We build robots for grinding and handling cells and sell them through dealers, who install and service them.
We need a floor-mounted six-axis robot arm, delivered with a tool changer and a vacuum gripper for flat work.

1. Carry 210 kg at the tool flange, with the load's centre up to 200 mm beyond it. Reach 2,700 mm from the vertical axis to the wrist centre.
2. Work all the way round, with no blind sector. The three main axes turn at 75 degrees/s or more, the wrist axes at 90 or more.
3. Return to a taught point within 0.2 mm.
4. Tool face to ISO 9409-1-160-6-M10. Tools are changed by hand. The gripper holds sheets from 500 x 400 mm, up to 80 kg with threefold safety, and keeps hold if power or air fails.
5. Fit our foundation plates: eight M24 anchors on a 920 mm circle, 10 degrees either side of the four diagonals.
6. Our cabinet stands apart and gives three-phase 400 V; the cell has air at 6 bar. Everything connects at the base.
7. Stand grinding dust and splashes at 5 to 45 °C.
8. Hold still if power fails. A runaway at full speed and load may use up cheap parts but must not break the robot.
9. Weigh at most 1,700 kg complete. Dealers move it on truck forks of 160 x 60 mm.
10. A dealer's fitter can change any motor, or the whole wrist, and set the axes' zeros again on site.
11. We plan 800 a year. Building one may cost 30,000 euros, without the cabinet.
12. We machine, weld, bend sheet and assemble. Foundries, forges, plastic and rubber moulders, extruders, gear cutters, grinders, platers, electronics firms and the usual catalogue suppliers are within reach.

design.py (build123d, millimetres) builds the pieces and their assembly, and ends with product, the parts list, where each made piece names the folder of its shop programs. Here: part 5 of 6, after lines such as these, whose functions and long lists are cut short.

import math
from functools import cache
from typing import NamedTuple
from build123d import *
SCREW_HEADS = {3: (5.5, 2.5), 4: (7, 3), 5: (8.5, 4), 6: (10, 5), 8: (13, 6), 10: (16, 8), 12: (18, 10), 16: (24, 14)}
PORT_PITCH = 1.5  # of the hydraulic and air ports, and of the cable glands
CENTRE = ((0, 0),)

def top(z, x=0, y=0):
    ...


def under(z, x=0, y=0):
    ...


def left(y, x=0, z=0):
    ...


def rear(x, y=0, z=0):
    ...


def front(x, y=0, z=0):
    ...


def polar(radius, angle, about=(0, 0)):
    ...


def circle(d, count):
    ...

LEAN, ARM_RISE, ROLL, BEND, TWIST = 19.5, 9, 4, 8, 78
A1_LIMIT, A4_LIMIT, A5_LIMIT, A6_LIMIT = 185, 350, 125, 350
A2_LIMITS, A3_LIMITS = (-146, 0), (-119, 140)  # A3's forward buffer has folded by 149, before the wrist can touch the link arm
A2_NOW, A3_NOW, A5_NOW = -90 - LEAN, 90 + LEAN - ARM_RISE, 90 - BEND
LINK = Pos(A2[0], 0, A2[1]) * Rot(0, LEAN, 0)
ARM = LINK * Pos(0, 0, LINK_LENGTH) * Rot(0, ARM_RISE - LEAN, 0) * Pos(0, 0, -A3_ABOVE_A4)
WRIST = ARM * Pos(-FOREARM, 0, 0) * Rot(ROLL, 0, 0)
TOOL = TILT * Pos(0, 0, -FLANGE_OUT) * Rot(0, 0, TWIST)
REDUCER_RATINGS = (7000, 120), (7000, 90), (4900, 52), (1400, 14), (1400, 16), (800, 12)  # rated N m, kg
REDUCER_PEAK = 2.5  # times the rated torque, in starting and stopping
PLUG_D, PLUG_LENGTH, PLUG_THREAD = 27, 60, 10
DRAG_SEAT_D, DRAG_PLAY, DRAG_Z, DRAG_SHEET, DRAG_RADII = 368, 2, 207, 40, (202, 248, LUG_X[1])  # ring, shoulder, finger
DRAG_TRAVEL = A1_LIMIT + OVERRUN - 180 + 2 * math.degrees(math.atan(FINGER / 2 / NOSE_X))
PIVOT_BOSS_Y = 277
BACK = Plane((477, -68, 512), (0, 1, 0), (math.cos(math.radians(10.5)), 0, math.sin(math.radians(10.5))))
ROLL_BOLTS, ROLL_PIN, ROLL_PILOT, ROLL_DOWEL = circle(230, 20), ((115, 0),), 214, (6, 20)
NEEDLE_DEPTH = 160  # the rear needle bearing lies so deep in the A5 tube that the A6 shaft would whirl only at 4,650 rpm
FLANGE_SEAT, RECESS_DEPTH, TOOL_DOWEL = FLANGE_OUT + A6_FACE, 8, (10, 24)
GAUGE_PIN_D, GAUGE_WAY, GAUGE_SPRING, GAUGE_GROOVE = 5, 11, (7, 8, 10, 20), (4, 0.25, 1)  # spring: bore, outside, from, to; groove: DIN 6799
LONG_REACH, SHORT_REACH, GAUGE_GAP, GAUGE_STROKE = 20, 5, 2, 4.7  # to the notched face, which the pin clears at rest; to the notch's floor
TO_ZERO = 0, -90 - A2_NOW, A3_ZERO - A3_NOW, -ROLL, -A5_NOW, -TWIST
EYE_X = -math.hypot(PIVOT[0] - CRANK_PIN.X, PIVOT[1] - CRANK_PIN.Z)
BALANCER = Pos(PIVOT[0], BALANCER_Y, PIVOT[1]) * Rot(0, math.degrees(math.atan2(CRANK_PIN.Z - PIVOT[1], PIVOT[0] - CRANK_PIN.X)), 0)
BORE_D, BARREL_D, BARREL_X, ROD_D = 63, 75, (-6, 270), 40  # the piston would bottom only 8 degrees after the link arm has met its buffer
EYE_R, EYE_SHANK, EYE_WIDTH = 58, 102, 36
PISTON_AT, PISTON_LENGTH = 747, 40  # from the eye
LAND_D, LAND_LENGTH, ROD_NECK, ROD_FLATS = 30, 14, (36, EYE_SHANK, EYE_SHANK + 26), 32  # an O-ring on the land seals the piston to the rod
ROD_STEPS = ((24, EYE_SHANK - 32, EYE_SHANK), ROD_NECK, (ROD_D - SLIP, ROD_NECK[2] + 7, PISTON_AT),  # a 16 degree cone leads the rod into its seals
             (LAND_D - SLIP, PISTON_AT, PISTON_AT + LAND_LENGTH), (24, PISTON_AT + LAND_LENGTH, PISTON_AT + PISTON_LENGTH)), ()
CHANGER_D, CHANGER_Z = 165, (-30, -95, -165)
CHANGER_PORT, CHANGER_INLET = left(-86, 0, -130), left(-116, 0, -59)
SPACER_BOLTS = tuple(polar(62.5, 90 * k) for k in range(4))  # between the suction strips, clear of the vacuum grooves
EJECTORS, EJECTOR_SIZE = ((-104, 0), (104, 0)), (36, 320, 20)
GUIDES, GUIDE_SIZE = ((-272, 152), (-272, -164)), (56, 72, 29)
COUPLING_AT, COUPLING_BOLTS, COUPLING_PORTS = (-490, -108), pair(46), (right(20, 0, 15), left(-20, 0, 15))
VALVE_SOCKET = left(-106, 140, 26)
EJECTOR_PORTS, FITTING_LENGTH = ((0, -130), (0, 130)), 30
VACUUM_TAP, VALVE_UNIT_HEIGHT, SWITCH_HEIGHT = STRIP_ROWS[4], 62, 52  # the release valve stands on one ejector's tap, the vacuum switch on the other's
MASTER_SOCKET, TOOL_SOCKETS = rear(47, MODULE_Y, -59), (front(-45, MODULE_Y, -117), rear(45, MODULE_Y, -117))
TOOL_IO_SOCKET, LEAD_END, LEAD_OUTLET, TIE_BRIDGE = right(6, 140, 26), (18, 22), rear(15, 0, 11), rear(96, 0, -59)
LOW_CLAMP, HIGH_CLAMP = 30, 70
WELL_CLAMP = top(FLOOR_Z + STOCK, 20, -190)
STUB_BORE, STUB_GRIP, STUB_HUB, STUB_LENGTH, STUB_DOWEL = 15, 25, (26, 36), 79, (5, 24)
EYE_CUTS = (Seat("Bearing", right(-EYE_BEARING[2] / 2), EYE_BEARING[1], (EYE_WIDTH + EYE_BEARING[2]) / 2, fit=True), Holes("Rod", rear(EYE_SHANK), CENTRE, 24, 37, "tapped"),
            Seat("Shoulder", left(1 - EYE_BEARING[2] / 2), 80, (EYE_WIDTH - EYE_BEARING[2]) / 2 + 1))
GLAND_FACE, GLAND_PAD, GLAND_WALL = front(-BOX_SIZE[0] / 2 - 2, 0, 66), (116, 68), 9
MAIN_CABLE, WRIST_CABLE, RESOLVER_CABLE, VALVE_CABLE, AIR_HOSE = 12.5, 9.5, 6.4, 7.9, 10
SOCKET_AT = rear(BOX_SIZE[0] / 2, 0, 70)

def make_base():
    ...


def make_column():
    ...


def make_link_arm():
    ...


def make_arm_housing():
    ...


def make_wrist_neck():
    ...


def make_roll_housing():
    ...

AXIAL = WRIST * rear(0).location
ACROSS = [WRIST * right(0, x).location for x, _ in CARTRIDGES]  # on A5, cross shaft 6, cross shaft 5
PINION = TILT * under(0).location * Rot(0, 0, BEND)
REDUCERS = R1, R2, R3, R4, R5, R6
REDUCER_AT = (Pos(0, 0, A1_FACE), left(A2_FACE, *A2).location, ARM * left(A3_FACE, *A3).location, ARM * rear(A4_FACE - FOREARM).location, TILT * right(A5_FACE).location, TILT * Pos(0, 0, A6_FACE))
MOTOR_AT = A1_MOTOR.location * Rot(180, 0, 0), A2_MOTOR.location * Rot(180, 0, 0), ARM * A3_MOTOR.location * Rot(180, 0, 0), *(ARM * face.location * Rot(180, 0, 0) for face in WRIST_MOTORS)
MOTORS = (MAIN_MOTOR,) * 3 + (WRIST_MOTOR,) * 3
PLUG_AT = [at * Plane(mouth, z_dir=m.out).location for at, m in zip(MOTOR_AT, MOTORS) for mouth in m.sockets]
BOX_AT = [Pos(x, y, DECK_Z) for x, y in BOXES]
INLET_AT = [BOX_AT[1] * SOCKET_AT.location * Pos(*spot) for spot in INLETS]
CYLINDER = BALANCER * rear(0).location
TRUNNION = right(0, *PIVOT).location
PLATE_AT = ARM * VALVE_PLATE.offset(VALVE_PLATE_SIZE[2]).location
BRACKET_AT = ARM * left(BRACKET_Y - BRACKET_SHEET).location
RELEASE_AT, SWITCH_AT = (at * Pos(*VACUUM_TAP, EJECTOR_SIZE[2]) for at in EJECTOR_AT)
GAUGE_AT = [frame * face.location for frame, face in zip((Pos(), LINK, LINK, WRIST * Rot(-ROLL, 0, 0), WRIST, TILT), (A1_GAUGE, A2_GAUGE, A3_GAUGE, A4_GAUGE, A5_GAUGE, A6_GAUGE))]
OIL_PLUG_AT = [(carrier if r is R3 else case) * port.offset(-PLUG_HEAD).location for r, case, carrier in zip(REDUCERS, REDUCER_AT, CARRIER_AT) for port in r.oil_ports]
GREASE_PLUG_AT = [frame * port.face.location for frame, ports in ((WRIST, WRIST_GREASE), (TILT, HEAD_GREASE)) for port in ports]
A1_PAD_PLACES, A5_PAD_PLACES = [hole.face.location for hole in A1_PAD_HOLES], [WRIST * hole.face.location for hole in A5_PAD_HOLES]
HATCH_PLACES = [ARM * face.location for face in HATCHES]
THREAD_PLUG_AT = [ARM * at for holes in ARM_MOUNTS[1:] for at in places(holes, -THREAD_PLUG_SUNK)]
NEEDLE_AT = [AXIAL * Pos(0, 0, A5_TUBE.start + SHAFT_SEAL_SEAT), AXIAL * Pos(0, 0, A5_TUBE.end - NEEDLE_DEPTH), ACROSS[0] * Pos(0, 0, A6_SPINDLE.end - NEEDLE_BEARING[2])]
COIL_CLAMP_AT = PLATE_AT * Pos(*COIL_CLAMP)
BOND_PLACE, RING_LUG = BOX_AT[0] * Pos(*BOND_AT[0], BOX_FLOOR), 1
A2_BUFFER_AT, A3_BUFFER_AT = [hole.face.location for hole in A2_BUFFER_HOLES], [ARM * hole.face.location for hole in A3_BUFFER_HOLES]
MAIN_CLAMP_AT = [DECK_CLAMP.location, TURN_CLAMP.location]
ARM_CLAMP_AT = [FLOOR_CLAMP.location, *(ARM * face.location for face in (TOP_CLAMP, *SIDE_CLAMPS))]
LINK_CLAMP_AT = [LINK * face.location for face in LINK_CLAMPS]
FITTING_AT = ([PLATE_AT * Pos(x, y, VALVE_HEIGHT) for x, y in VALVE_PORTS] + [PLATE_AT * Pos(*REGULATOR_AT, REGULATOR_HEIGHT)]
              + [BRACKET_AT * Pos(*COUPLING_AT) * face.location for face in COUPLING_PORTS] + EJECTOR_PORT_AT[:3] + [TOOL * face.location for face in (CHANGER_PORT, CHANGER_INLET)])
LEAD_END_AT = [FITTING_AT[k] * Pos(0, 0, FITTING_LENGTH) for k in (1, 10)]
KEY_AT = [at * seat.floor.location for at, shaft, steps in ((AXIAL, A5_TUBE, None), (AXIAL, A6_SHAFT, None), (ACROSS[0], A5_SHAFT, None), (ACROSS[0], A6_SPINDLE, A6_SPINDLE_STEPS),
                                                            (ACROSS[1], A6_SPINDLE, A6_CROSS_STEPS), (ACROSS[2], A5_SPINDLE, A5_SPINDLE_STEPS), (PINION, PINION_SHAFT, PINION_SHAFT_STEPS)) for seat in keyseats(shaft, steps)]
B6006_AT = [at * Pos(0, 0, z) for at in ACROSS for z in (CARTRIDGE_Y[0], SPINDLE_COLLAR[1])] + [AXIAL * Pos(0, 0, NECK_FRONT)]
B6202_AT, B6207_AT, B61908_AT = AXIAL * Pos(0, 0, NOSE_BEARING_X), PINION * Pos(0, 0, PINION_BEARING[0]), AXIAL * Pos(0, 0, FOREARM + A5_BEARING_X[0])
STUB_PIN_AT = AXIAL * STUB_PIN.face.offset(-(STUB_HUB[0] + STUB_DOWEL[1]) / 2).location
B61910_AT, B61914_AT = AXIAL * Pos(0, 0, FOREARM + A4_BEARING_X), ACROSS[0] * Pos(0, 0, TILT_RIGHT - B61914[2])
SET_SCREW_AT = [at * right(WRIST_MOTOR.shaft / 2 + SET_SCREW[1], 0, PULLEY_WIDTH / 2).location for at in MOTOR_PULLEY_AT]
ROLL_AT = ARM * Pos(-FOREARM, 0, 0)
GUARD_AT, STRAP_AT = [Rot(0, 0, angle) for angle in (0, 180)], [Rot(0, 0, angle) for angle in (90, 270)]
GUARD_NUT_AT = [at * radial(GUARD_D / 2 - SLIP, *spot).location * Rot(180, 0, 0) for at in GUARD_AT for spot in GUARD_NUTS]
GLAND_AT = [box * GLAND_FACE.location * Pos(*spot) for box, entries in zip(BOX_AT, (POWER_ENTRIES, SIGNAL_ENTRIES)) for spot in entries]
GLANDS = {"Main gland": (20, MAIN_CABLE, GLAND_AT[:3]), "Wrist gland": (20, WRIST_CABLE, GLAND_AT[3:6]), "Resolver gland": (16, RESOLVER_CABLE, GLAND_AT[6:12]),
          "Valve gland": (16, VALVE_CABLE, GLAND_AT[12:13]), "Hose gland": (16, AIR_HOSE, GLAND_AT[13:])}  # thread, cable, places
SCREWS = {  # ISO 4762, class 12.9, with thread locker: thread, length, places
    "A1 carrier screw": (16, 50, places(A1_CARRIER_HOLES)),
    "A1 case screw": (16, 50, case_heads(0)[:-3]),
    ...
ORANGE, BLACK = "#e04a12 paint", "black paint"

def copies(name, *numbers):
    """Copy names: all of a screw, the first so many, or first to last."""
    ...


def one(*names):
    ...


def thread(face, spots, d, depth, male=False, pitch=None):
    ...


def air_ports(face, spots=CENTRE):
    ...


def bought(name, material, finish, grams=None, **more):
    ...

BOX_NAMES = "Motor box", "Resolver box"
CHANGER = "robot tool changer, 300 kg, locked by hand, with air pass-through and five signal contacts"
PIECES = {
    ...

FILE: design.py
    "Air coupling": bought("air shut-off coupling block", "aluminium", BLACK, 220, threads=[t for face in COUPLING_PORTS for t in air_ports(face)]),
    "Air fitting": bought("hose fitting M12x1.5", "brass", "#3050c8 plastic", 30, threads=thread(top(0), CENTRE, 12, 8, True, PORT_PITCH)),
    "Air plug": bought("screw plug DIN908 M12x1.5 with sealing ring", "steel", "zinc steel", 12, threads=thread(top(0), CENTRE, 12, 12, True, PORT_PITCH)),
    "Air inlet": bought("flanged bulkhead union for 10 mm air hose", "brass", "nickel", 90),
    "Tool pin": {"bought": "ISO2338 {}x{}".format(*TOOL_DOWEL)}, "Stub pin": {"bought": "ISO2338 {}x{}".format(*STUB_DOWEL)},
    "Changer master": bought(CHANGER, "aluminium", "stainless steel", 5200, threads=air_ports(CHANGER_INLET)),
    "Changer tool side": bought(CHANGER, "aluminium", "#8c8664 paint", 3000, threads=thread(under(CHANGER_Z[2]), SPACER_BOLTS, 10, 20) + air_ports(CHANGER_PORT)),
    "Ejector": bought("multi-stage vacuum ejector manifold, 300 l/min, with non-return valve, six ports with face seals and a vacuum tap", "aluminium", "aluminium", 900,
                      threads=thread(top(EJECTOR_SIZE[2]), (*EJECTOR_PORTS, VACUUM_TAP), 12, 15, pitch=PORT_PITCH)),
    "Release valve": bought("2/2 solenoid valve for vacuum, normally closed, 8 mm way, 24 V 5 W, with inlet filter and lead, stud M12x1.5", "aluminium", "aluminium", 150, threads=thread(top(0), CENTRE, 12, 8, True, PORT_PITCH)),
    "Vacuum switch": bought("vacuum switch 0 to -1 bar, 24 V, two PNP outputs, with lead, stud M12x1.5", "aluminium", "aluminium", 70, threads=thread(top(0), CENTRE, 12, 8, True, PORT_PITCH)),
    "Lead end": bought("moulded end of a coiled hybrid lead, air hose and 5 x 0.25 mm2", "PA6", "black plastic", 10),
}
for painted in ("A2 case screw", "A2 carrier screw", "A3 carrier screw", "A3 case screw", "Roll housing screw", "Neck screw", "A5 carrier screw", "A2 washer", "A3 washer", "Roll housing washer", "Neck washer", "A5 washer"):
    PIECES[painted]["finish"] = ORANGE
PIECES["Piston rod"]["threads"] = thread(under(ROD_STEPS[0][0][1]), CENTRE, 24, 26, True) + thread(top(ROD_STEPS[0][-1][2]), CENTRE, 24, 20, True)
PIECES["Piston"]["threads"] = thread(top(PISTON_LENGTH), CENTRE, 24, PISTON_LENGTH - LAND_LENGTH - 1)
PIECES["Rod eye"]["threads"] = thread(rear(EYE_SHANK), CENTRE, 24, EYE_CUTS[1].depth)


# ---- Bodies, joints and drives
def point(frame, *xyz):
    return [round(v, 3) for v in (frame * Pos(*xyz)).position]


def way(frame, *xyz):
    return [round(v, 7) for v in (frame * Pos(*(xyz or (0, 0, 1)))).position - frame.position]


def reducer_case(k):
    return [*one(f"A{k} reducer case", f"A{k} output seal"), *copies(f"A{k} main bearing", 2)]


def reducer(k):
    return reducer_case(k) + one(f"A{k} reducer carrier", f"A{k} reducer input")


STATORS = copies("Main motor", 3) + copies("Wrist motor", 3)
ROTORS = copies("Main motor rotor", 3) + copies("Wrist motor rotor", 2) + one("Hollow motor rotor")


def motor_screws(k):
    first = 4 * ((k - 1) % 3) + 1
    return "Motor screw" if k < 4 else "Wrist motor screw", first, first + 3


def motor(k):
    return [STATORS[k - 1], *copies(*motor_screws(k)), *copies("Motor plug", 2 * k - 1, 2 * k)]


GAUGES = [(f"Gauge holder-{n}", f"Long gauge pin-{n}", ("Gauge screw", 2 * n - 1, 2 * n)) for n in range(1, 4)]  # holder, pin, screws
GAUGES.insert(0, ("Gauge outrigger-1", "Short gauge pin-1", ("Gauge screw", 7, 8)))
GAUGES.insert(2, ("Gauge stand-1", "Short gauge pin-2", ("Gauge stand screw", 2)))
GAUGES.append(("Gauge outrigger-2", "Short gauge pin-3", ("Gauge screw", 9, 10)))
GAUGE_LINKS = "column", "link arm", "link arm", "arm", "wrist", "head"


def gauge(k):
    return [GAUGES[k - 1][0], *copies(*GAUGES[k - 1][2]), *(f"Gauge {part}-{k}" for part in ("cartridge", "spring", "cap"))]


def oil_plugs(k):
    return copies("Oil plug", 2 * k - 1, 2 * k)


def every(*names):
    return [copy for name in names for copy in copies(name)]


def bearing(number, k):
    return [f"Bearing {number} inner ring-{k}", f"Bearing {number} outer ring-{k}"]


KEYS = one("Key") + copies("Small key", 3) + copies("Key", 2, 8)
GLAND_NAMES = [copy for name, (_, _, spots) in GLANDS.items() for copy in copies(name, len(spots))]
HOOD = [*copies("Hood stay", 4), *copies("Hood panel", 2), *one("Upper shell", "Lower shell", "Hood band", "Rod guard")]
BODIES = {
    "base": one("Base"),
    "drag ring": one("Drag ring"),
    "column": [*one("Column", "Stop lug", "Rear cover", "Rating plate", "Arm hose clamp", "Cable clamp", "Trunnion cap"), "Main hose clamp-2", *copies("Fork pocket", 2), *copies("Fork foot", 2),
               *reducer_case(1), *reducer_case(2), *oil_plugs(1), *oil_plugs(2), *motor(1), *motor(2), *gauge(1), *copies("A2 buffer", 2), *copies("Bearing 5012 outer ring", 2), *copies("Clamp screw", 3, 8),
               *copies("Keeper washer", 2), *one("Lug pin", "Lug diamond pin"), *every("Keeper screw", "A1 case screw", "Lug screw", "A2 case screw", "Rear cover screw", "Fork pocket screw", "Fork foot screw")],
    "link arm": [*one("Link arm", "A2 reducer carrier", "A3 reducer carrier", "Crank pin", "Crank washer", "Circlip", "Core plug", "Bearing 2210 inner ring"), *gauge(2), *gauge(3), *oil_plugs(3), *copies("Link hose clamp", 2),
                 *copies("A2 washer", 16), *copies("A3 washer", 16), *every("A2 carrier screw", "A3 carrier screw", "Link clamp screw", "Crank screw")],
    "arm": [*one("Arm housing", "Roll housing", "Wrist pin", "Neck seal", "Bearing plate", "Plate circlip", "Bearing keeper", "Bearing 61908 outer ring", "Bearing 61910 outer ring"), *copies("Hatch", 3), *copies("Thread plug", 6), *copies("A3 buffer", 2),
            *one("Valve plate", "Valve terminal", "Regulator", "Supply nipple", "Coil clamp", "Hose bracket", "Air coupling", "Lead end"), *copies("Bracket post", 2), *every("Bearing plate screw", "Bearing keeper screw"),
            *reducer_case(3), *reducer_case(4), *oil_plugs(4), *motor(3), *motor(4), *motor(5), *motor(6), *gauge(4), *copies("Motor washer", 12), *copies("Roll housing washer", 20),
            *copies("Arm hose clamp", 2, 3), "Motor hose clamp-1", *copies("Clamp screw", 9, 14), *copies("Hose guide", 2),
            *copies("Air fitting", 6), *every("A3 case screw", "Roll housing screw", "A4 case screw", "Hatch screw", "Valve plate screw", "Coil clamp screw", "Valve screw", "Bracket screw", "Guide screw")],
    "wrist": [*one("Wrist body", "Wrist neck", "Wrist cover", "Centring plug", "A4 reducer carrier", "A5 reducer carrier", "Bearing 61914 inner ring", "Bearing 6202 outer ring", "A5 wrist belt", "A6 wrist belt"),
              *copies("Screw plug", 2), *gauge(5), *copies("Cartridge", 3), *copies("A5 stop pad", 2), *copies("Neck washer", 16), *copies("A5 washer", 16),
              *copies("Bearing 6006 outer ring", 7), *every("A4 carrier screw", "Neck screw", "A5 carrier screw", "Cartridge screw", "Wrist cover screw"),
              *copies("Belt tensioner", 2), *one("Short idler post", "Long idler post", "Short idler screw", "Long idler screw", "Tube seal", "Neck O-ring"), *copies("Cartridge seal", 3), *copies("Cartridge O-ring", 3)],
    "head": [*one("Tilting housing", "Bearing 61914 outer ring", "Head seal", "Bearing 6207 outer ring", "Web circlip", "A5 O-ring", "A6 O-ring"),
             *reducer_case(5), *reducer_case(6), *oil_plugs(5), *oil_plugs(6), *copies("Screw plug", 3, 4), *gauge(6),
             *every("A5 case screw", "A6 case screw")],
    "flange": [*one("Tool flange", "A6 reducer carrier", "Tool adapter", "Changer master", "Changer tool side", "Gripper spacer", "Gripper plate", "Throttle sheet"), *copies("Tool pin", 2), *copies("Diamond pin", 3), *copies("Ejector", 2),
               *one("Release valve", "Vacuum switch"), "Lead end-2", *copies("Flange pin", 2),
               *copies("Air fitting", 7, 11), "Air plug-1", *copies("Suction strip", 6), *every("Flange screw", "Adapter screw", "Changer screw", "Gripper screw", "Ejector screw")],
    "cylinder": [*one("Cylinder block", "Barrel", "Cylinder cap", "Breather", "Rod seal", "Rod bush", "Rod wiper", "Retainer", "Trunnion washer", "Hood former", "Hood end"), *HOOD, *copies("Bearing 5012 inner ring", 2),
                 *copies("Tie rod", 4), *copies("Tie rod nut", 4), *copies("Accumulator", 2), *copies("Barrel seal", 2), "Screw plug-5", *one("Bursting plug", "Filling valve", "Pressure gauge"),
                 *every("Retainer screw", "Former screw", "Stay screw", "Hood screw")],
    "rod": one("Piston rod", "Piston", "Piston seal", "Land seal", "Rod eye", "Bearing 2210 outer ring"),
    **{f"A{k} rotor": [ROTORS[k - 1], f"A{k} reducer input-1"] for k in (1, 2, 3)},
    "A4 rotor": [ROTORS[3], "Motor pulley-1", "Set screw-1"],
    "A5 rotor": [ROTORS[4], "Motor pulley-2", "Set screw-2"],
    "A4 tube": [*one("A4 tube", "A4 reducer input", "A4 tube pulley", "Bearing 61910 inner ring"), "Circlip-2"],
    "A5 tube": [*one("A5 tube", "A5 tube pulley", "Bearing 61908 inner ring", "A5 hub circlip", "Shaft seal"), "Mitre gear-4", "Bearing 6006 inner ring-7", *copies("Needle bearing", 2), KEYS[0]],
    "A6 shaft": [*one("A6 shaft", "Spline stub", "Stub pin", "Small bore mitre gear", "Bearing 6202 inner ring", "Thrust sleeve", "Thrust bearing"), ROTORS[5], KEYS[1]],
    "A5 shaft": [*one("A5 shaft", "A5 reducer input", "A5 plain pulley"), *KEYS[2:4]],
    "A6 spindle": [*one("A6 spindle", "Mitre gear", "A6 plain pulley"), "Needle bearing-3", *copies("Bearing 6006 inner ring", 1, 2), "Shaft seal-2", *KEYS[4:6]],
    "A6 cross shaft": ["A6 cross shaft-1", "Mitre gear-2", "A6 wrist pulley-1", *copies("Bearing 6006 inner ring", 3, 4), *KEYS[6:8]],
    "A5 cross shaft": ["A5 spindle-1", "Mitre gear-3", "A5 wrist pulley-1", *copies("Bearing 6006 inner ring", 5, 6), *KEYS[8:10]],
    "A6 pinion": [*one("Pinion shaft", "A6 reducer input", "Pinion shim", "Bearing 6207 inner ring", "Pinion circlip"), "Mitre gear-5", KEYS[10]],
    **{f"A{k} gauge pin": [pin, f"Gauge clip-{k}"] for k, (_, pin, _) in enumerate(GAUGES, 1)},
}
BODIES["arm"] += copies("Arm belt", 2)  # belts count with the housing that they run in
SHAFTS = one("A4 tube", "A5 tube", "A6 shaft", "A5 shaft", "A6 spindle", "A6 cross shaft", "A5 spindle", "Pinion shaft")
BEARING_SEATS = [  # bearing, shaft, housing
    *((bearing(6006, 2 * k + n), shaft, f"Cartridge-{k + 1}") for k, shaft in enumerate(SHAFTS[4:7]) for n in (1, 2)),
    (bearing(6006, 7), "A5 tube-1", "Wrist neck-1"), (bearing(6207, 1), "Pinion shaft-1", "Tilting housing-1"), (bearing(6202, 1), "A6 shaft-1", "Wrist body-1"),
    (bearing(61908, 1), "A5 tube pulley-1", "Bearing plate-1"), (bearing(61910, 1), "A4 tube pulley-1", "Arm housing-1"), (bearing(61914, 1), "Cartridge-1", "Tilting housing-1"),
    *((bearing(5012, k), "Cylinder block-1", "Column-1") for k in (1, 2)), (bearing(2210, 1), "Crank pin-1", "Rod eye-1"),
]
GUARDS = one("Rear guard", "Front guard")
PRESSED = [
    *((ring, seat) for rings, *seats in BEARING_SEATS for ring, seat in zip(rings, seats)), *zip(KEYS, (SHAFTS[k] for k in (1, 2, 3, 3, 4, 4, 5, 5, 6, 6, 7))),
    *zip(copies("Mitre gear", 5), (*SHAFTS[4:7], "A5 tube-1", "Pinion shaft-1")), *((piece, "A6 shaft-1") for piece in one("Small bore mitre gear", "Spline stub", "Stub pin")), *zip(one("A6 plain pulley", "A6 wrist pulley"), SHAFTS[4:6]),
    ("A5 plain pulley-1", "A5 shaft-1"), ("A5 wrist pulley-1", "A5 spindle-1"), ("A4 reducer input-1", "A4 tube-1"), ("A5 reducer input-1", "A5 shaft-1"), ("Thrust bearing-1", "A6 shaft-1"),
    ("Zeroing post-1", "Base-1"), ("Trunnion cap-1", "Column-1"),
    *zip(copies("Needle bearing", 3), one("A5 tube", "A5 tube", "A6 spindle")), *((f"Gauge cartridge-{k}", holder) for k, (holder, _, _) in enumerate(GAUGES, 1)),
    ("Centring plug-1", "Wrist body-1"), ("Neck seal-1", "Roll housing-1"), ("Wrist pin-1", "Roll housing-1"), ("Crank pin-1", "Link arm-1"),
    *((piece, "Cylinder block-1") for piece in one("Rod bush", "Rod wiper")), *zip(copies("Tool pin", 2), one("Tool flange", "Gripper spacer")), *zip(copies("Diamond pin", 3), one("Tool adapter", *["Gripper spacer"] * 2)),
    *zip(copies("Cartridge seal", 3), copies("Cartridge", 3)), *zip(copies("Shaft seal", 2), one("A5 tube", "A6 spindle")), one("Head seal", "Tilting housing"), one("Tube seal", "Wrist neck"),
    *((pin, "Stop lug-1") for pin in one("Lug pin", "Lug diamond pin")), *((pin, "Tool flange-1") for pin in copies("Flange pin", 2)), one("Core plug", "Link arm"), ("Lead end-1", "Air fitting-2"), ("Lead end-2", "Air fitting-11"),
]
WELDED = [("Upper shell-1", "Hood stay-1"), ("Upper shell-1", "Hood stay-2"), ("Lower shell-1", "Hood stay-3"), ("Lower shell-1", "Hood stay-4"), ("Hood panel-1", "Hood stay-1"), ("Hood panel-1", "Hood stay-4"),
          ("Hood panel-2", "Hood stay-2"), ("Hood panel-2", "Hood stay-3"), ("Hood band-1", "Upper shell-1"), ("Hood band-1", "Rod guard-1"),
          *((nut, GUARDS[k // 2]) for k, nut in enumerate(copies("Guard nut", 4)))]
GLUED = [("Rating plate-1", "Column-1"), ("Throttle sheet-1", "Gripper plate-1"), *((strip, "Throttle sheet-1") for strip in copies("Suction strip", 6)),
         ("Piston-1", "Piston rod-1"), ("Rod eye-1", "Piston rod-1")]  # the last two: tightened on high-strength thread locker


def hinge(name, on, moves, frame, limits=None, now=0):
    return {"name": name, "type": "hinge", "on": on, "moves": moves, "at": point(frame), "axis": way(frame), **({"range": [limits[0] - now, limits[1] - now]} if limits else {})}


JOINTS = [
    hinge("A1", "base", "column", REDUCER_AT[0], (-A1_LIMIT, A1_LIMIT)),
    hinge("A2", "column", "link arm", REDUCER_AT[1], A2_LIMITS, A2_NOW),
    hinge("A3", "link arm", "arm", REDUCER_AT[2], A3_LIMITS, A3_NOW),
    hinge("A4", "arm", "wrist", REDUCER_AT[3], (-A4_LIMIT, A4_LIMIT), ROLL),
    hinge("A5", "wrist", "head", WRIST * left(0).location, (-A5_LIMIT, A5_LIMIT), A5_NOW),
    hinge("A6", "head", "flange", REDUCER_AT[5], (-A6_LIMIT, A6_LIMIT), TWIST),
    hinge("trunnion", "column", "cylinder", TRUNNION * Pos(0, 0, PIVOT_BOSS_Y)),
    hinge("drag ring", "base", "drag ring", Pos(0, 0, DRAG_Z), (-DRAG_TRAVEL, DRAG_TRAVEL)),
    {"name": "stroke", "type": "slide", "on": "cylinder", "moves": "rod", "at": point(CYLINDER), "axis": way(CYLINDER), "range": [BARREL_X[0] - EYE_X - PISTON_AT, BARREL_X[1] - EYE_X - PISTON_AT - PISTON_LENGTH]},
    *(hinge(f"A{k + 1} rotor", on, f"A{k + 1} rotor", MOTOR_AT[k]) for k, on in enumerate(("column", "column", "arm", "arm", "arm"))),
    *(hinge(name, on, name, frame) for name, on, frame in (
        ("A4 tube", "arm", B61910_AT), ("A5 tube", "wrist", B6006_AT[6]), ("A6 shaft", "wrist", B6202_AT), ("A5 shaft", "wrist", NEEDLE_AT[2]), ("A6 spindle", "head", B6006_AT[0]),
        ("A6 cross shaft", "wrist", B6006_AT[2]), ("A5 cross shaft", "wrist", B6006_AT[4]), ("A6 pinion", "head", B6207_AT))),
    *({"name": f"A{k} gauge pin", "type": "slide", "on": on, "moves": f"A{k} gauge pin", "at": point(at, 0, 0, GAUGE_SPRING[2] / 2), "axis": way(at, 0, 0, -1), "range": [0, GAUGE_STROKE],
       "after": {f"A{k}": TO_ZERO[k - 1]}, "holds_by": "load"}  # the probe moves it
      for k, (on, at) in enumerate(zip(GAUGE_LINKS, GAUGE_AT), 1)),
]
COUPLES = [
    *({"follows": name, "drive": f"A{k + 1}", "ratio": sign * REDUCERS[k].ratio, "between": one(f"A{k + 1} reducer input", f"A{k + 1} reducer {part}"), "unit": True}
      for k, (name, sign, part) in enumerate((("A1 rotor", -1, "case"), ("A2 rotor", 1, "carrier"), ("A3 rotor", -1, "case"), ("A4 tube", 1, "carrier"), ("A5 shaft", 1, "case"), ("A6 pinion", -1, "carrier")))),
    {"follows": "A4 rotor", "drive": "A4 tube", "between": one("Motor pulley", "A4 tube pulley"), "belt": "Arm belt-1"},
    {"follows": "A5 cross shaft", "drive": "A5 shaft", "between": one("A5 wrist pulley", "A5 plain pulley"), "belt": "A5 wrist belt-1"},
    {"follows": "A5 tube", "drive": "A5 cross shaft", "ratio": -1, "between": ["Mitre gear-4", "Mitre gear-3"]},
    {"follows": "A5 rotor", "drive": "A5 tube", "between": ["Motor pulley-2", "A5 tube pulley-1"], "belt": "Arm belt-2"},
    {"follows": "A6 spindle", "drive": "A6 pinion", "ratio": -1, "between": ["Mitre gear-1", "Mitre gear-5"]},
    {"follows": "A6 cross shaft", "drive": "A6 spindle", "between": one("A6 wrist pulley", "A6 plain pulley"), "belt": "A6 wrist belt-1"},
    {"follows": "A6 shaft", "drive": "A6 cross shaft", "ratio": -1, "between": ["Small bore mitre gear-1", "Mitre gear-2"]},
]
EFFICIENCY, MOTOR_RPM = 0.85, 3000
MOTOR_TORQUES = ((32, 80),) * 3 + ((11, 28),) * 3  # N m at standstill and peak
DRIVES = [{"joint": f"A{k + 1}", "by": [STATORS[k], ROTORS[k]], "speed": round(6 * MOTOR_RPM / r.ratio), "brake": True,
           "rated": min(round(steady * r.ratio * EFFICIENCY, -1), limit), "peak": min(round(peak * r.ratio * EFFICIENCY, -1), REDUCER_PEAK * limit),
           **({"with": "A4"} if k > 3 else {})}  # the A6 motor turns with A5 as well
          for k, (r, (steady, peak), (limit, _)) in enumerate(zip(REDUCERS, MOTOR_TORQUES, REDUCER_RATINGS))]
# At full reach weight and payload ask 10.9 kN m of A2. The counterbalance then stands at 210 bar and takes 6.8 of them; the drive holds the other 4.1.


# ---- Order of assembly
def put(names, frame, travel):
    """From along a frame's z; from the other side if the travel is negative."""
    return {"put": [names] if isinstance(names, str) else names, "from": way(frame, 0, 0, math.copysign(1, travel)), "travel": abs(travel)}


def led(names, frame, *moves):
    return {"put": [names] if isinstance(names, str) else names, "path": [way(frame, *move) for move in moves]}


def fasten(name, *numbers, travel=None):
    """Drives screws home along their own axes; those that point the same way share a step."""
    steps = {}
    for copy in copies(name, *numbers):
        at = SCREWS[name][2][int(copy.rpartition("-")[2]) - 1]
        steps.setdefault(tuple(round(v, 3) for v in way(at)), put([], at, travel or SCREWS[name][1] + 2))["put"].append(copy)
    return list(steps.values())


def key(k):
    return put(KEYS[k - 1], KEY_AT[k - 1], 6)


def stretched(name):
    """A seal that is stretched or folded into its groove."""
    return {"put": [name], "in_place": "opened"}


def group(name, first, *steps):
    return {"group": name, "steps": [{"put": [first] if isinstance(first, str) else first}, *steps]}


def fit_gauge(k):
    at, (holder, pin, its_screws) = GAUGE_AT[k - 1], GAUGES[k - 1]
    return [group(f"gauge {k}", f"Gauge cartridge-{k}", put(f"Gauge spring-{k}", at, 25), put(pin, at, 55), led(f"Gauge clip-{k}", at, (-15, 0, 0)), put(f"Gauge cap-{k}", at, 10), put(holder, at, -35)),
            put(f"@gauge {k}", at, 22), *fasten(*its_screws)]


def fill(k):
    return [put(plug, at, 50) for plug, at in zip(oil_plugs(k), OIL_PLUG_AT[2 * k - 2:])]


def screw_in(name, spots, first=1):
    return [put(f"{name}-{k}", at, 16) for k, at in enumerate(spots, first)]

def fit_motor(k, what=None):
    washers = [put(copies("Motor washer", *motor_screws(k)[1:]), MOTOR_AT[k - 1], -220)] * (k > 3)
    return [put(what or [STATORS[k - 1], ROTORS[k - 1]], MOTOR_AT[k - 1], -420), *washers, *fasten(*motor_screws(k)),
            *(led(f"Motor plug-{n}", MOTOR_AT[k - 1], 14 * Vector(MOTORS[k - 1].out), *[(0, 30, 0), (0, 0, -300)] * (k < 3)) for n in (2 * k - 1, 2 * k))]


def fit_cartridge(k):
    at = ACROSS[k - 1]
    return [group(f"cartridge {k}", f"Cartridge-{k}", put(f"Cartridge seal-{k}", at, -30), put(bearing(6006, 2 * k - 1), at, -20), put(SHAFTS[3 + k], at, 120), put(bearing(6006, 2 * k), at, 90),
                  key(3 + 2 * k), key(4 + 2 * k), put(f"Mitre gear-{k}", at, -40), stretched(f"Cartridge O-ring-{k}"), *[put("Needle bearing-3", at, 30), put("Shaft seal-2", at, -10)] * (k == 1)),
            put(f"@cartridge {k}", at, 190), *fasten("Cartridge screw", 4 * k - 3, 4 * k)]


def fit_wrist_belt(axis, post, k):
    return [put(one(f"{axis} wrist pulley", f"{axis} plain pulley"), ACROSS[0], 60),
            {"put": one(f"{axis} wrist belt"), "in_place": "wound"},  # hooked over the flanged pulley and slid onto the plain one
            put(f"{post} idler post-1", ACROSS[0], 70), put(f"Belt tensioner-{k}", ACROSS[0], 40), *fasten(f"{post} idler screw")]


def guard(k):
    nuts = [put(f"Guard nut-{n}", GUARD_NUT_AT[n - 1], 10) for n in (2 * k - 1, 2 * k)]
    return group(f"guard {k}", GUARDS[k - 1], *nuts, put(f"Brush strip-{k}", UP, 30))


UP = Pos()
HEAD_STEPS = group(
    "head", "Tilting housing-1", put("Head seal-1", ACROSS[0], 40), put(bearing(61914, 1), ACROSS[0], 30),
    group("pinion", "Pinion shaft-1", put(bearing(6207, 1), PINION, 120), put("Pinion circlip-1", PINION, 100), put("Pinion shim-1", PINION, -40), key(11), put("Mitre gear-5", PINION, -40)),
    put("@pinion", PINION, 160), put("Web circlip-1", PINION, 110),
    *(step for k, at, travel in ((6, PINION, 70), (5, ACROSS[0], -70)) for step in (group(f"reducer {k}", reducer(k), stretched(f"A{k} O-ring-1")), put(f"@reducer {k}", at, travel), *fasten(f"A{k} case screw"))),
    put("Tool flange-1", TOOL, -20), put(copies("Flange pin", 2), TOOL, -40), *fasten("Flange screw"), *fill(5), *fill(6), *screw_in("Screw plug", GREASE_PLUG_AT[2:], 3), *fit_gauge(6))
NECK_GROUP = group("neck", "Wrist neck-1", put("Tube seal-1", AXIAL, -30), put(bearing(6006, 7), AXIAL, -20), put("A5 tube-1", AXIAL, 120), put("Needle bearing-1", AXIAL, -30), put("Needle bearing-2", AXIAL, NEEDLE_DEPTH + 10),
                   put("Shaft seal-1", AXIAL, -10), key(1), put("Mitre gear-4", AXIAL, -40), stretched("Neck O-ring-1"))
WRIST_STEPS = group(
    "wrist", "Wrist body-1", *screw_in("A5 stop pad", A5_PAD_PLACES), put(bearing(6202, 1), AXIAL, 220),
    group("inner shaft", "A6 shaft-1", put("Thrust bearing-1", AXIAL, -160), put("Thrust sleeve-1", AXIAL, -160), key(2), put("Small bore mitre gear-1", AXIAL, -110)), put("@inner shaft", AXIAL, 220),
    NECK_GROUP, put("@neck", AXIAL, 1120), put(copies("Neck washer", 16), AXIAL, 50), *fasten("Neck screw"),
    group("roll housing", "Roll housing-1", put("Neck seal-1", AXIAL, -30), put("Wrist pin-1", AXIAL, 20), put(reducer(4), AXIAL, 100), *fasten("A4 case screw")), put("@roll housing", AXIAL, 1050), *fasten("A4 carrier screw"),
    put("A4 tube-1", AXIAL, 980), put("Spline stub-1", AXIAL, 40), put("Stub pin-1", STUB_PIN_AT, 40),
    HEAD_STEPS, put("@head", AXIAL, -280), put("Centring plug-1", ACROSS[0], -50), put(copies("A5 washer", 16), ACROSS[0], -20), *fasten("A5 carrier screw"),
    group("A5 shaft", "A5 shaft-1", key(3)), put("@A5 shaft", ACROSS[0], 270), *fit_cartridge(1), *fit_cartridge(2), *fit_cartridge(3),
    *fit_wrist_belt("A6", "Short", 1), key(4), *fit_wrist_belt("A5", "Long", 2),
    put("Wrist cover-1", ACROSS[0], 60), *fasten("Wrist cover screw"), *screw_in("Screw plug", GREASE_PLUG_AT[:2]), *fit_gauge(5))
ARM_STEPS = group(
    "arm", "Arm housing-1", put(reducer(3), REDUCER_AT[2], -260), *fasten("A3 case screw"), *fit_motor(3), *screw_in("A3 buffer", A3_BUFFER_AT),
    group("A4 pulley", bearing(61910, 1), put("Bearing keeper-1", AXIAL, 10), put("A4 tube pulley-1", AXIAL, 30), put("Circlip-2", AXIAL, -10)), put("@A4 pulley", AXIAL, 130), *fasten("Bearing keeper screw", travel=110),
    {"put": ["Arm belt-1"], "in_place": "threaded"},  # endless, fed slack through the hatches
    group("A5 pulley", "Bearing plate-1", put(bearing(61908, 1), AXIAL, -20), put("Plate circlip-1", AXIAL, -10), put("A5 tube pulley-1", AXIAL, -30), put("A5 hub circlip-1", AXIAL, 15)),
    put("@A5 pulley", AXIAL, 70), *fasten("Bearing plate screw"), {"put": ["Arm belt-2"], "in_place": "threaded"},
    WRIST_STEPS, put("@wrist", AXIAL, -990),
    *(led([f"{name}-{k}" for k, (y, _) in enumerate(ROLL_BOLTS, 1) if side * y > 0], ARM, (-travel, 0, 0), (0, side * 260, 0))  # A4 is turned to take the belt housing out of the driver's way
      for name, travel in (("Roll housing washer", 5), ("Roll housing screw", 62)) for side in (1, -1)),
    *(step for k in (4, 5) for step in (group(f"motor {k}", [STATORS[k - 1], ROTORS[k - 1]], put(f"Motor pulley-{k - 3}", MOTOR_AT[k - 1], 60), put(f"Set screw-{k - 3}", SET_SCREW_AT[k - 4], 30)),
                                       *fit_motor(k, f"@motor {k}"))), *fit_motor(6),
    *fit_gauge(4), *fill(4), *screw_in("Hatch", HATCH_PLACES), *fasten("Hatch screw"), *screw_in("Thread plug", THREAD_PLUG_AT))
BALANCER_STEPS = group(
    "counterbalance", "Cylinder block-1", stretched("Rod seal-1"), put("Rod bush-1", CYLINDER, -60), put("Rod wiper-1", CYLINDER, -20),
    group("piston", "Piston rod-1", stretched("Land seal-1"), put("Piston-1", CYLINDER, 50), stretched("Piston seal-1")),
    put("@piston", CYLINDER, 540),
    group("eye", "Rod eye-1", put(bearing(2210, 1), TRUNNION, 50)), put("@eye", CYLINDER, -40),
    group("barrel", "Barrel-1", put("Barrel seal-1", CYLINDER, -20), put("Barrel seal-2", CYLINDER, 20)), put("@barrel", CYLINDER, 290),
    put(copies("Tie rod", 4), CYLINDER, 40), put("Cylinder cap-1", CYLINDER, 50), put(copies("Tie rod nut", 4), CYLINDER, 30), put([*copies("Accumulator", 2), "Breather-1"], CYLINDER, 30),
    put("Screw plug-5", BALANCER, 20), put("Bursting plug-1", BALANCER, -20), put(one("Pressure gauge", "Filling valve"), TRUNNION, 20), put("Trunnion washer-1", TRUNNION, -100),
    led("Hood former-1", BALANCER, (-10, 0, 0), (0, -260, 0)), *fasten("Former screw"),
    group("hood", "Upper shell-1", put(copies("Hood stay", 2), BALANCER, -40), put("Hood panel-1", BALANCER, -40), put("Hood panel-2", BALANCER, -40), put(copies("Hood stay", 3, 4), BALANCER, -40),
          put("Lower shell-1", BALANCER, -40), put("Hood band-1", BALANCER, 170), put("Rod guard-1", CYLINDER, -120)),
    put("@hood", CYLINDER, 680), *fasten("Stay screw"), put("Hood end-1", CYLINDER, 20), *fasten("Hood screw"))
ORDER = [
    {"put": one("Base")}, *screw_in("A1 stop pad", A1_PAD_PLACES), put("Drag ring-1", UP, 40), guard(1), led("@guard 1", UP, (0, 0, 4), (700, 0, 0)), *fasten("Guard screw", 4),
    put("Zeroing post-1", UP, 40), put("Main hose clamp-1", UP, 20), *fasten("Clamp screw", 2),
    group("column", "Column-1", put(reducer(1), UP, -60), *fasten("A1 case screw"), group("lug", "Stop lug-1", put(one("Lug pin", "Lug diamond pin"), UP, 30)), put("@lug", UP, -140), *fasten("Lug screw"),
          put("Main hose clamp-2", UP, -20), *fasten("Clamp screw", 3, 4),
          put(bearing(5012, 1), TRUNNION, 100), put(bearing(5012, 2), TRUNNION, 60), put(copies("Keeper washer", 2), TRUNNION, 20), *fasten("Keeper screw")),
    put("@column", UP, 190), *fasten("A1 carrier screw"),  # the base stands on an open stand
    put(reducer(2), TRUNNION, 170), *fasten("A2 case screw"), *fit_motor(1), *fit_motor(2), *fill(1), *fill(2),
    *fit_gauge(1), *screw_in("A2 buffer", A2_BUFFER_AT), put(one("Arm hose clamp", "Cable clamp"), UP, 20), *fasten("Clamp screw", 5, 8), put(copies("Fork foot", 2), UP, 20), *fasten("Fork foot screw"),
    group("link arm", "Link arm-1", put("Crank pin-1", TRUNNION, 110), put("Crank washer-1", TRUNNION, -30), *fasten("Crank screw"), put("Core plug-1", TRUNNION, -20), *fit_gauge(2), *fit_gauge(3),
          put(copies("Link hose clamp", 2), TRUNNION, 150), *fasten("Link clamp screw")), put("@link arm", TRUNNION, 60),
    put(copies("A2 washer", 16), TRUNNION, 150), *fasten("A2 carrier screw"),
    ARM_STEPS, put("@arm", TRUNNION, -80), put(copies("A3 washer", 16), TRUNNION, 150), *fasten("A3 carrier screw"), *fill(3),
    BALANCER_STEPS, put("@counterbalance", TRUNNION, 220), put("Circlip-1", TRUNNION, 20), *(led(name, UP, (0, -200, 0), (0, 0, 500)) for name in one("Retainer", "Retainer screw")),
    led("Trunnion cap-1", UP, (0, -30, 0), (0, 0, 500)),
    *(step for box, its_glands in zip(BOX_NAMES, (GLAND_NAMES[:6], GLAND_NAMES[6:])) for step in (group(box, f"{box}-1", put(its_glands, GLAND_FACE.location, 20)), put(f"@{box}", SOCKET_AT.location, 260))),
    *fasten("Box screw", travel=130), put([*one("Power socket", "Air inlet"), *copies("Data socket", 2)], rear(0).location, 30), *fasten("Socket screw"), put("Bond washer-1", UP, 120), *fasten("Bond screw", travel=130),
    put(copies("Standoff", 4), UP, 120), put("Resolver board-1", UP, 100), *fasten("Board screw", travel=100),
    put("Arm hose clamp-2", ARM, 20), put(["Arm hose clamp-3", "Motor hose clamp-1"], BRACKET_AT, 20), *fasten("Clamp screw", 9, 14),
    guard(2), led("@guard 2", UP, (0, 0, 4), (-520, 0, 0)), *fasten("Guard screw", 5, 8), *(led(f"Guard strap-{k}", at, (30, 0, 0)) for k, at in enumerate(STRAP_AT, 1)), *fasten("Strap screw"),
    put("Earth washer-1", UP, 20), *fasten("Earth screw"),
    put(copies("Box lid", 2), UP, 20), put(copies("Lid washer", 8), UP, 20), *fasten("Lid screw"), put("Rear cover-1", BACK.location, 20), *fasten("Rear cover screw"), put("Rating plate-1", TRUNNION, -20),
    put("Fork pocket-1", TRUNNION, -120), put("Fork pocket-2", TRUNNION, 120), *fasten("Fork pocket screw"),
    put("Valve plate-1", PLATE_AT, 20), *fasten("Valve plate screw"), put("Coil clamp-1", PLATE_AT, 20), *fasten("Coil clamp screw"),
    group("valves", "Valve terminal-1", led("Supply nipple-1", PLATE_AT, (-40, 0, 0)), led("Regulator-1", PLATE_AT, (-20, 0, 0))), put("@valves", PLATE_AT, 20), *fasten("Valve screw"), put(copies("Air fitting", 4), PLATE_AT, 20),
    put(copies("Bracket post", 2), BRACKET_AT, 20), put("Hose bracket-1", BRACKET_AT, 20), *fasten("Bracket screw"), put([*copies("Hose guide", 2), "Air coupling-1"], BRACKET_AT, 20), *fasten("Guide screw"), put("Air fitting-5", ARM, 12), put("Air fitting-6", ARM, -12),
    put("Tool pin-1", TOOL, -20), put("Tool adapter-1", TOOL, -30), *fasten("Adapter screw"), put("Diamond pin-1", TOOL, -20), put("Changer master-1", TOOL, -20), *fasten("Changer screw"),
    group("gripper", "Gripper spacer-1", put("Diamond pin-2", TOOL, 20), put(["Tool pin-2", "Diamond pin-3"], TOOL, -20), put("Changer tool side-1", TOOL, 20), put("Gripper plate-1", TOOL, -20), *fasten("Gripper screw"),
          put("Throttle sheet-1", TOOL, -20), put(copies("Suction strip", 6), TOOL, -20),
          put(copies("Ejector", 2), TOOL, 20), *fasten("Ejector screw"), put([*copies("Air fitting", 7, 9), *one("Air plug", "Release valve", "Vacuum switch")], TOOL, 20), put("Air fitting-10", FITTING_AT[9], 20)),
    put("@gripper", TOOL, -50), put("Air fitting-11", FITTING_AT[10], 20), *(put(f"Lead end-{k}", at, 20) for k, at in enumerate(LEAD_END_AT, 1)),
]

# ---- Wiring
# The cabinet is left out. Its six drives give 3 x 400 V (A1 to A3: 13 A holding the payload at full reach, 45 A for seconds; A4 to A6: 6 A and 16 A) and its brake outputs 24 V at 1 A each,
# through the power socket and one cable to each motor. Its stop circuit cuts the drives and drops the brakes.
# It gives 24 V at 0.3 A and RS-485 through the data socket to the resolver board, which tracks all six resolvers at once and reads the thermistors, by one cable to each motor.
# Six fused 24 V outputs of 0.05 A reach the valves through the second socket. Each motor has its earth core, and the base has an earth screw.
# One wire and one screw bond the power socket's frame, the motor box and the base; toothed washers bond the lids. Each screen is earthed in its gland, and in the metal plug at its other end.
# Air at 6 bar: inlet, harness, the valves' pilot gallery, shut-off, regulator, valve 2, coiled hose, tool changer, both ejectors.
# Five cores, fused at 0.5 A, go on from the valve terminal through the coiled lead and the changer's contacts. To let go, valve 2 shuts and the release valve airs the gripper's 0.6 l in 0.1 s.
# The vacuum switch reports GRIPPED beyond 0.5 bar of vacuum and VENTED under 0.05; the robot waits for them, and stops if GRIPPED drops.
SIGNAL_COLOURS = "white", "brown", "green", "yellow", "grey", "pink", "blue", "red", "black", "violet", "orange", "tan"
TOOL_PINS = "TOOL_24V", "VENTED", "VALVE_RETURN", "GRIPPED", "RELEASE"
VALVE_PINS = *(f"VALVE{k}" for k in range(1, 7)), "VALVE_EARTH", *TOOL_PINS
DATA_PINS = "+24V_IN", "GND", "BUS_A", "BUS_B"
MOTOR_PINS = {"U": 1, "V": 2, "PE": 3, "BRAKE": 4, "BRAKE_RETURN": 5, "W": 6}  # M23 power insert 5 + PE: its third contact leads, and is bonded to the shell


def resolver_pins(k):
    return f"EXCP{k}", f"EXCN{k}", f"SIN{k}", "MID", f"COS{k}", "MID", f"TEMP{k}", "GND"


def hold(copy, frame, height=LOW_CLAMP):
    return {"by": copy, "at": point(frame, 0, 0, height), "along": way(frame, 1, 0, 0)}


def breakout(frame, at, heading):
    return {"at": point(frame, *at), "along": way(frame, *heading)}


def sleeved(*via):
    return {"via": list(via), "cover": "sleeve"}


def fitting(k):
    return {"on": f"Air fitting-{k}", "by": "fitting", "at": point(FITTING_AT[k - 1], 0, 0, FITTING_LENGTH), "out": way(FITTING_AT[k - 1])}


def signal_cable(start, end, nets, amps, d=RESOLVER_CABLE, kind="screened robot cable, twisted pairs"):
    return {"kind": f"{len(nets)}x0.25 {kind}", "d": d, "from": start, "to": end,
            "cores": [[net, str(pin), str(pin), colour, amps] for pin, (net, colour) in enumerate(zip(nets, SIGNAL_COLOURS), 1)]}


def motor_cables(k):
    size, d, amps = (4, MAIN_CABLE, 13) if k < 4 else (1.5, WRIST_CABLE, 6)
    cores = (("U", "black", amps), ("V", "brown", amps), ("W", "grey", amps), ("PE", "green-yellow", 0), ("BRAKE", "red 0.5 mm2", 1), ("BRAKE_RETURN", "blue 0.5 mm2", 1))
    return [{"kind": f"4x{size} + 2x0.5 screened robot cable, 600 V", "d": d, "from": f"supply {k}", "to": f"power {k}",
             "cores": [[f"A{k}_{net}", str(6 * k - 6 + pin), str(MOTOR_PINS[net]), colour, load] for pin, (net, colour, load) in enumerate(cores, 1)]},
            signal_cable(f"input {k}", f"resolver {k}", resolver_pins(k), 0.05)]


SUPPLY_AT = BOX_AT[0] * SOCKET_AT.offset(-16).location
MOTOR_HARNESS = {
    "name": "Motors", "after": "Clamp screw-14",  # it is laid in the open clamps, and their caps are then screwed down
    "ends": {
        **{f"supply {k + 1}": {"on": "Power socket-1", "by": "ferrule", "at": point(SUPPLY_AT, 16 * (k - 2.5), 0, 0), "out": [-1, 0, 0],
                               "pins": {str(n + 1): point(SUPPLY_AT, 8 * (n // 3 - 5.5), 8 * (n % 3 - 1), 0) for n in range(6 * k, 6 * k + 6)}} for k in range(6)},
        **{f"input {k}": {"board": "Resolver board-1", "ref": f"J{k}", "fitted_in_place": True} for k in range(1, 7)},
        **{f"{('power', 'resolver')[n % 2]} {n // 2 + 1}": {"on": STATORS[n // 2], "drawn": f"Motor plug-{n + 1}", "by": ("M23 6", "M23 12")[n % 2], "at": point(at, 0, 0, PLUG_LENGTH), "out": way(at),
                                                            "keyed": "coded insert"} for n, at in enumerate(PLUG_AT)},
        "valve socket": {"on": "Data socket-2", "by": "solder", "at": point(INLET_AT[1], 0, 0, -12), "out": [-1, 0, 0], "pins": {str(n): point(INLET_AT[1], *spot, -12) for n, spot in enumerate(circle(14, 9) + circle(5, 3), 1)}},
        "valve plug": {"on": "Valve terminal-1", "by": "M12 12", "after": "Air fitting-3", "at": point(PLATE_AT * VALVE_SOCKET.location), "out": way(PLATE_AT * VALVE_SOCKET.location)},
        "air inlet": {"on": "Air inlet-1", "by": "fitting", "at": point(INLET_AT[2], 0, 0, -12), "out": [-1, 0, 0]}, "air outlet": fitting(3),
    },
    "holds": {
        "deck": hold("Main hose clamp-1", MAIN_CLAMP_AT[0]), "turntable": hold("Main hose clamp-2", MAIN_CLAMP_AT[1]), "well": hold("Cable clamp-1", WELL_CLAMP.location),
        **{name: hold(f"Arm hose clamp-{k + 1}", ARM_CLAMP_AT[k]) for k, name in enumerate(("floor", "arm top", "arm side"))}, "arm rear": hold("Motor hose clamp-1", ARM_CLAMP_AT[3]),
        **{name: hold(f"Link hose clamp-{k + 1}", LINK_CLAMP_AT[k], HIGH_CLAMP) for k, name in enumerate(("link foot", "link head"))},
        **{f"gland {k}": {"by": name, "at": point(at, 0, 0, 8), "along": way(at)} for k, (name, at) in enumerate(zip(GLAND_NAMES, GLAND_AT), 1)},
        "supply": breakout(UP, (290, -30, 165), (0, -1, 0)), "inputs": breakout(UP, (305, -135, 158), (-0.75, -0.62, -0.2)), "boxes": breakout(UP, (245, -208, 142), (-0.65, -0.76, 0)),
        "slot": breakout(UP, (318, -85, 430), (0.1, 0.85, 0.5)), "A1": breakout(UP, (250, -165, 600), (-0.8, -0.6, 0)), "A2": breakout(UP, (-115, -185, 520), (-0.8, 0, 0.6)),
        "valves": breakout(ARM, (-50, -152, 230), (1, 0, 0.35)), "A6": breakout(ARM, (198, -152, 72), (0, 0, -1)), "A5": breakout(ARM, (215, -160, -40), (0.2, -0.1, -1)),
    },
    "runs": [
        *([f"supply {k}", 240, f"gland {k}", outside, "supply"] for k, outside in enumerate((180, 175, 205, 205, 245, 245), 1)), sleeved("supply", 200, "boxes"),
        *([f"input {k}", inside, f"gland {k + 6}", outside, "inputs"] for k, (inside, outside) in enumerate(((130, 115), (135, 120), (140, 125), (140, 130), (130, 125), (130, 140)), 1)), sleeved("inputs", 97, "boxes"),
        sleeved("boxes", 111, "deck", 1880, *([*polar(325, a), z] for a, z in ((-100, 135), (-145, 135), (-190, 138), (-211, 252), (-190, 366), (-140, 370), (-90, 368))), "turntable", 240, [305, -150, 374], "slot"),
        sleeved("slot", 665, [285, 45, 468], [205, 135, 468], [60, 265, 455], "floor", 780, [-300, 345, 470], [-400, 345, 600], [-350, 325, 760], "link foot", 885, "link head",
                900, point(LINK, -30, 345, 1260), point(ARM, -230, 370, 230), point(ARM, -390, 190, 240), "arm top",
                320, point(ARM, -350, -135, 195), "arm side", 155, "valves", 340, point(ARM, 40, -152, 248), point(ARM, 150, -152, 215), "arm rear"),
        ["valve socket", 245, "gland 13", 145, "inputs"], ["valves", 250, point(ARM, 30, -185, 275), point(ARM, 85, -205, 310), "valve plug"],
        ["air inlet", 250, "gland 14", 122, "inputs"], ["valves", 350, point(ARM, 15, -150, 310), point(ARM, 30, -125, 405), point(ARM, 62, -80, 420), "air outlet"],
        sleeved("slot", 360, [322, -20, 520], [305, -70, 600], "A1"), ["A1", 270, [165, -190, 565], "power 1"], ["A1", 210, [160, -165, 630], "resolver 1"],
        sleeved("A1", 300, [150, -205, 510], "well", 160, "A2"), ["A2", 230, "power 2"], ["A2", 210, "resolver 2"],
        ["arm rear", 38, "A6", 114, "A5"], ["A5", 215, "power 5"], ["A5", 210, "resolver 5"], ["A6", 140, "power 6"], ["A6", 160, "resolver 6"],
        ["A6", 440, point(ARM, 235, -205, 0), point(ARM, 250, -260, 80), point(ARM, 215, -200, 165), "power 4"],
        ["A6", 340, point(ARM, 240, -175, 20), point(ARM, 275, -185, 100), point(ARM, 275, -150, 185), "resolver 4"],
        ["A6", 540, point(ARM, 225, -190, -70), point(ARM, 170, -215, -130), point(ARM, 115, -205, -70), "power 3"], ["A5", 285, point(ARM, 180, -230, -130), "resolver 3"],
    ],
    "cables": [*(cable for k in range(1, 7) for cable in motor_cables(k)), signal_cable("valve socket", "valve plug", VALVE_PINS, 0.6, VALVE_CABLE),
               {"kind": "blue PU hose", "d": AIR_HOSE, "from": "air inlet", "to": "air outlet"}],
}
DATA_HARNESS = {
    "name": "Data", "after": "Board screw-4",
    "ends": {"socket": {"on": "Data socket-1", "by": "solder", "at": point(BOX_AT[1] * SOCKET_AT.location, 0, 0, -12), "out": [-1, 0, 0], "row": [0, 1, 0], "pitch": 3}, "board": {"board": "Resolver board-1", "ref": "J7"}},
    "runs": [{"via": ["socket", 115, "board"], "cover": "twisted"}],
    "wires": [[net, f"socket.{pin}", f"board.{pin}", f"AWG22 {colour}", 0.3] for pin, (net, colour) in enumerate(zip(DATA_PINS, ("red", "black", "white", "green")), 1)],
}
BOND_HARNESS = {
    "name": "Bond", "after": "Bond screw-1",
    "ends": {"frame": {"on": "Power socket-1", "by": "ferrule", "at": point(SUPPLY_AT, -50, 0, 0), "out": [-1, 0, 0]},
             "box": {"on": "Bond screw-1", "by": "ring M6", "at": point(BOND_PLACE, -SCREW_HEADS[6][0] / 2, 0, 3), "out": [-1, 0, 0], "row": [0, 0, 1]}},
    "runs": [["frame", 190, point(BOX_AT[0], -10, -53, 42), "box"]],
    "wires": [["PE", "frame.1", "box.1", "4 mm2 green-yellow"]],
}


def air_hose(name, d, start, end, *via, **holds):
    return {"name": name, "ends": {"a": start, "b": end}, "holds": holds, "runs": [["a", *via, "b"]], "cables": [{"kind": "blue PU hose", "d": d, "from": "a", "to": "b"}]}


def cable_end(copy, by, frame):
    return {"on": copy, "by": by, "at": point(frame), "out": way(frame)}


def tool_cable(name, nets, d, start, end, *via, **holds):
    return {"name": name, "ends": {"a": start, "b": end}, "holds": holds, "runs": [["a", *via, "b"]], "cables": [signal_cable("a", "b", nets, 0.25, d, "robot cable")]}


LEAD_TAILS = [cable_end(f"Lead end-{k}", "mould", at * LEAD_OUTLET.location) for k, at in enumerate(LEAD_END_AT, 1)]
HARNESSES = [
    MOTOR_HARNESS, DATA_HARNESS, BOND_HARNESS,
    tool_cable("Lead, arm end", TOOL_PINS, 5.2, LEAD_TAILS[0], cable_end("Valve terminal-1", "M12 5", PLATE_AT * TOOL_IO_SOCKET.location), 310, point(PLATE_AT, 110, -20, 70), point(PLATE_AT, 185, 25, 40), point(PLATE_AT, 172, 80, 26)),
    tool_cable("Lead, tool end", TOOL_PINS, 5.2, LEAD_TAILS[1], cable_end("Changer master-1", "M12 5", TOOL * MASTER_SOCKET.location), 210, point(TOOL, 80, -115, -59), "bridge", 125, point(TOOL, 118, 72, -59),
               bridge={"tie": "Changer master-1", "at": point(TOOL * TIE_BRIDGE.location, 0, 0, 2.8), "along": way(TOOL, 0, 1, 0)}),
    tool_cable("Release", TOOL_PINS[2::2], 4.2, cable_end("Release valve-1", "lead", RELEASE_AT * Pos(0, 0, VALVE_UNIT_HEIGHT)), cable_end("Changer tool side-1", "M8 3", TOOL * TOOL_SOCKETS[0].location), 105),
    tool_cable("Vacuum", TOOL_PINS[:4], 4.8, cable_end("Vacuum switch-1", "lead", SWITCH_AT * Pos(0, 0, SWITCH_HEIGHT)), cable_end("Changer tool side-1", "M8 4", TOOL * TOOL_SOCKETS[1].location),
               255, point(TOOL, 104, -50, -155), point(TOOL, 112, 55, -122)),
    air_hose("Air supply", 14, fitting(1), fitting(6), 1125, point(ARM, -95, -85, 430), point(ARM, -175, -115, 415), point(ARM, -215, -165, 335),
             point(ARM, -195, -225, 160), point(ARM, -254, -235, -5), point(ARM, -325, -235, -160), point(ARM, -420, -220, -245)),
    air_hose("Valve air", 16, fitting(5), fitting(4), 440, point(ARM, -510, -200, 30), point(ARM, -440, -200, 140), "guide", 570, point(ARM, -150, -200, 250), point(ARM, -160, -180, 400), point(ARM, -175, -110, 470),
             guide=hold("Hose guide-1", BRACKET_AT * Pos(*GUIDES[0]), GUIDE_SIZE[2] / 2)),
    air_hose("Gripper air", 8, fitting(10), fitting(7), 250, point(TOOL, -45, -178, -120), point(TOOL, -100, -145, -155)),
    air_hose("Ejector link", 8, fitting(8), fitting(9), 315, point(TOOL, -65, 125, -168), point(TOOL, 65, 125, -168)),
]
COIL_AT, COIL_R, COIL_PITCH, COIL_TURNS = ARM * Plane((-365, 36, 318), (0, 1, 0), (-1, 0.08, -0.39)).location, 20, 36, 12
STORE_AT, STORE_PITCH, STORE_TURNS = COIL_CLAMP_AT * front(-50, 0, LOW_CLAMP).location, 11, 16  # close-wound turns on the valve plate
# The 28 turns pay out 2,400 mm; A4, A5 and A6 at their ends together take 1,950. The clamp on the valve plate takes the pull.
COILED_HOSE = [  # one bought spring hose with five cores in its jacket, sleeved from the coil to the tool changer, drawn as two fixed lengths
    {"d": 9, "finish": "black rubber", "through": [
        ["arm", point(LEAD_END_AT[0], 0, 0, LEAD_END[1]), way(LEAD_END_AT[0])], ["arm", point(PLATE_AT, 70, 0, 130), way(PLATE_AT, 1, 0.5, 0)], ["arm", point(PLATE_AT, 125, 45, 70), way(PLATE_AT, 0, 0.4, -1)],
        *(["arm", point(COIL_CLAMP_AT, x, 0, LOW_CLAMP), way(STORE_AT)] for x in (14, -14)),
        *(["arm", point(STORE_AT, *polar(COIL_R, 90 * k), STORE_PITCH * k / 4), way(STORE_AT, *polar(1, 90 * k + 90), 0.1)] for k in range(4 * STORE_TURNS)), ["arm", point(ARM, -255, 20, 365), way(ARM, -1, -0.3, 0)],
        *(["arm", point(COIL_AT, *polar(COIL_R, 90 * k), COIL_PITCH * k / 4), way(COIL_AT, *polar(1, 90 * k + 90), 0.3)] for k in range(4 * COIL_TURNS)),
        ["arm", point(COIL_AT, 0, 0, COIL_PITCH * (COIL_TURNS + 1)), way(COIL_AT)]]},
    {"d": 26, "finish": "black rubber", "through": [
        ["arm", point(COIL_AT, 0, 0, COIL_PITCH * (COIL_TURNS + 1)), way(ARM, -0.3, 1, 0)], ["wrist", point(WRIST, 220, 250, 0), way(WRIST, -0.3, 0, -1)],
        ["wrist", point(WRIST, 170, 110, -190), way(WRIST, 0, -0.4, -1)], ["flange", point(LEAD_END_AT[1], 0, 0, LEAD_END[1]), way(TOOL, 0, 1, 0)]]},
]
if __name__ == "__main__":
    assembly = Compound(children=[
        Pos() * make_base(),  # Base-1
        Pos() * make_column(),  # Column-1
        LINK * make_link_arm(),  # Link arm-1
        ARM * make_arm_housing(),  # Arm housing-1
        ROLL_AT * make_roll_housing(),  # Roll housing-1
        WRIST * make_wrist_neck(),  # Wrist neck-1
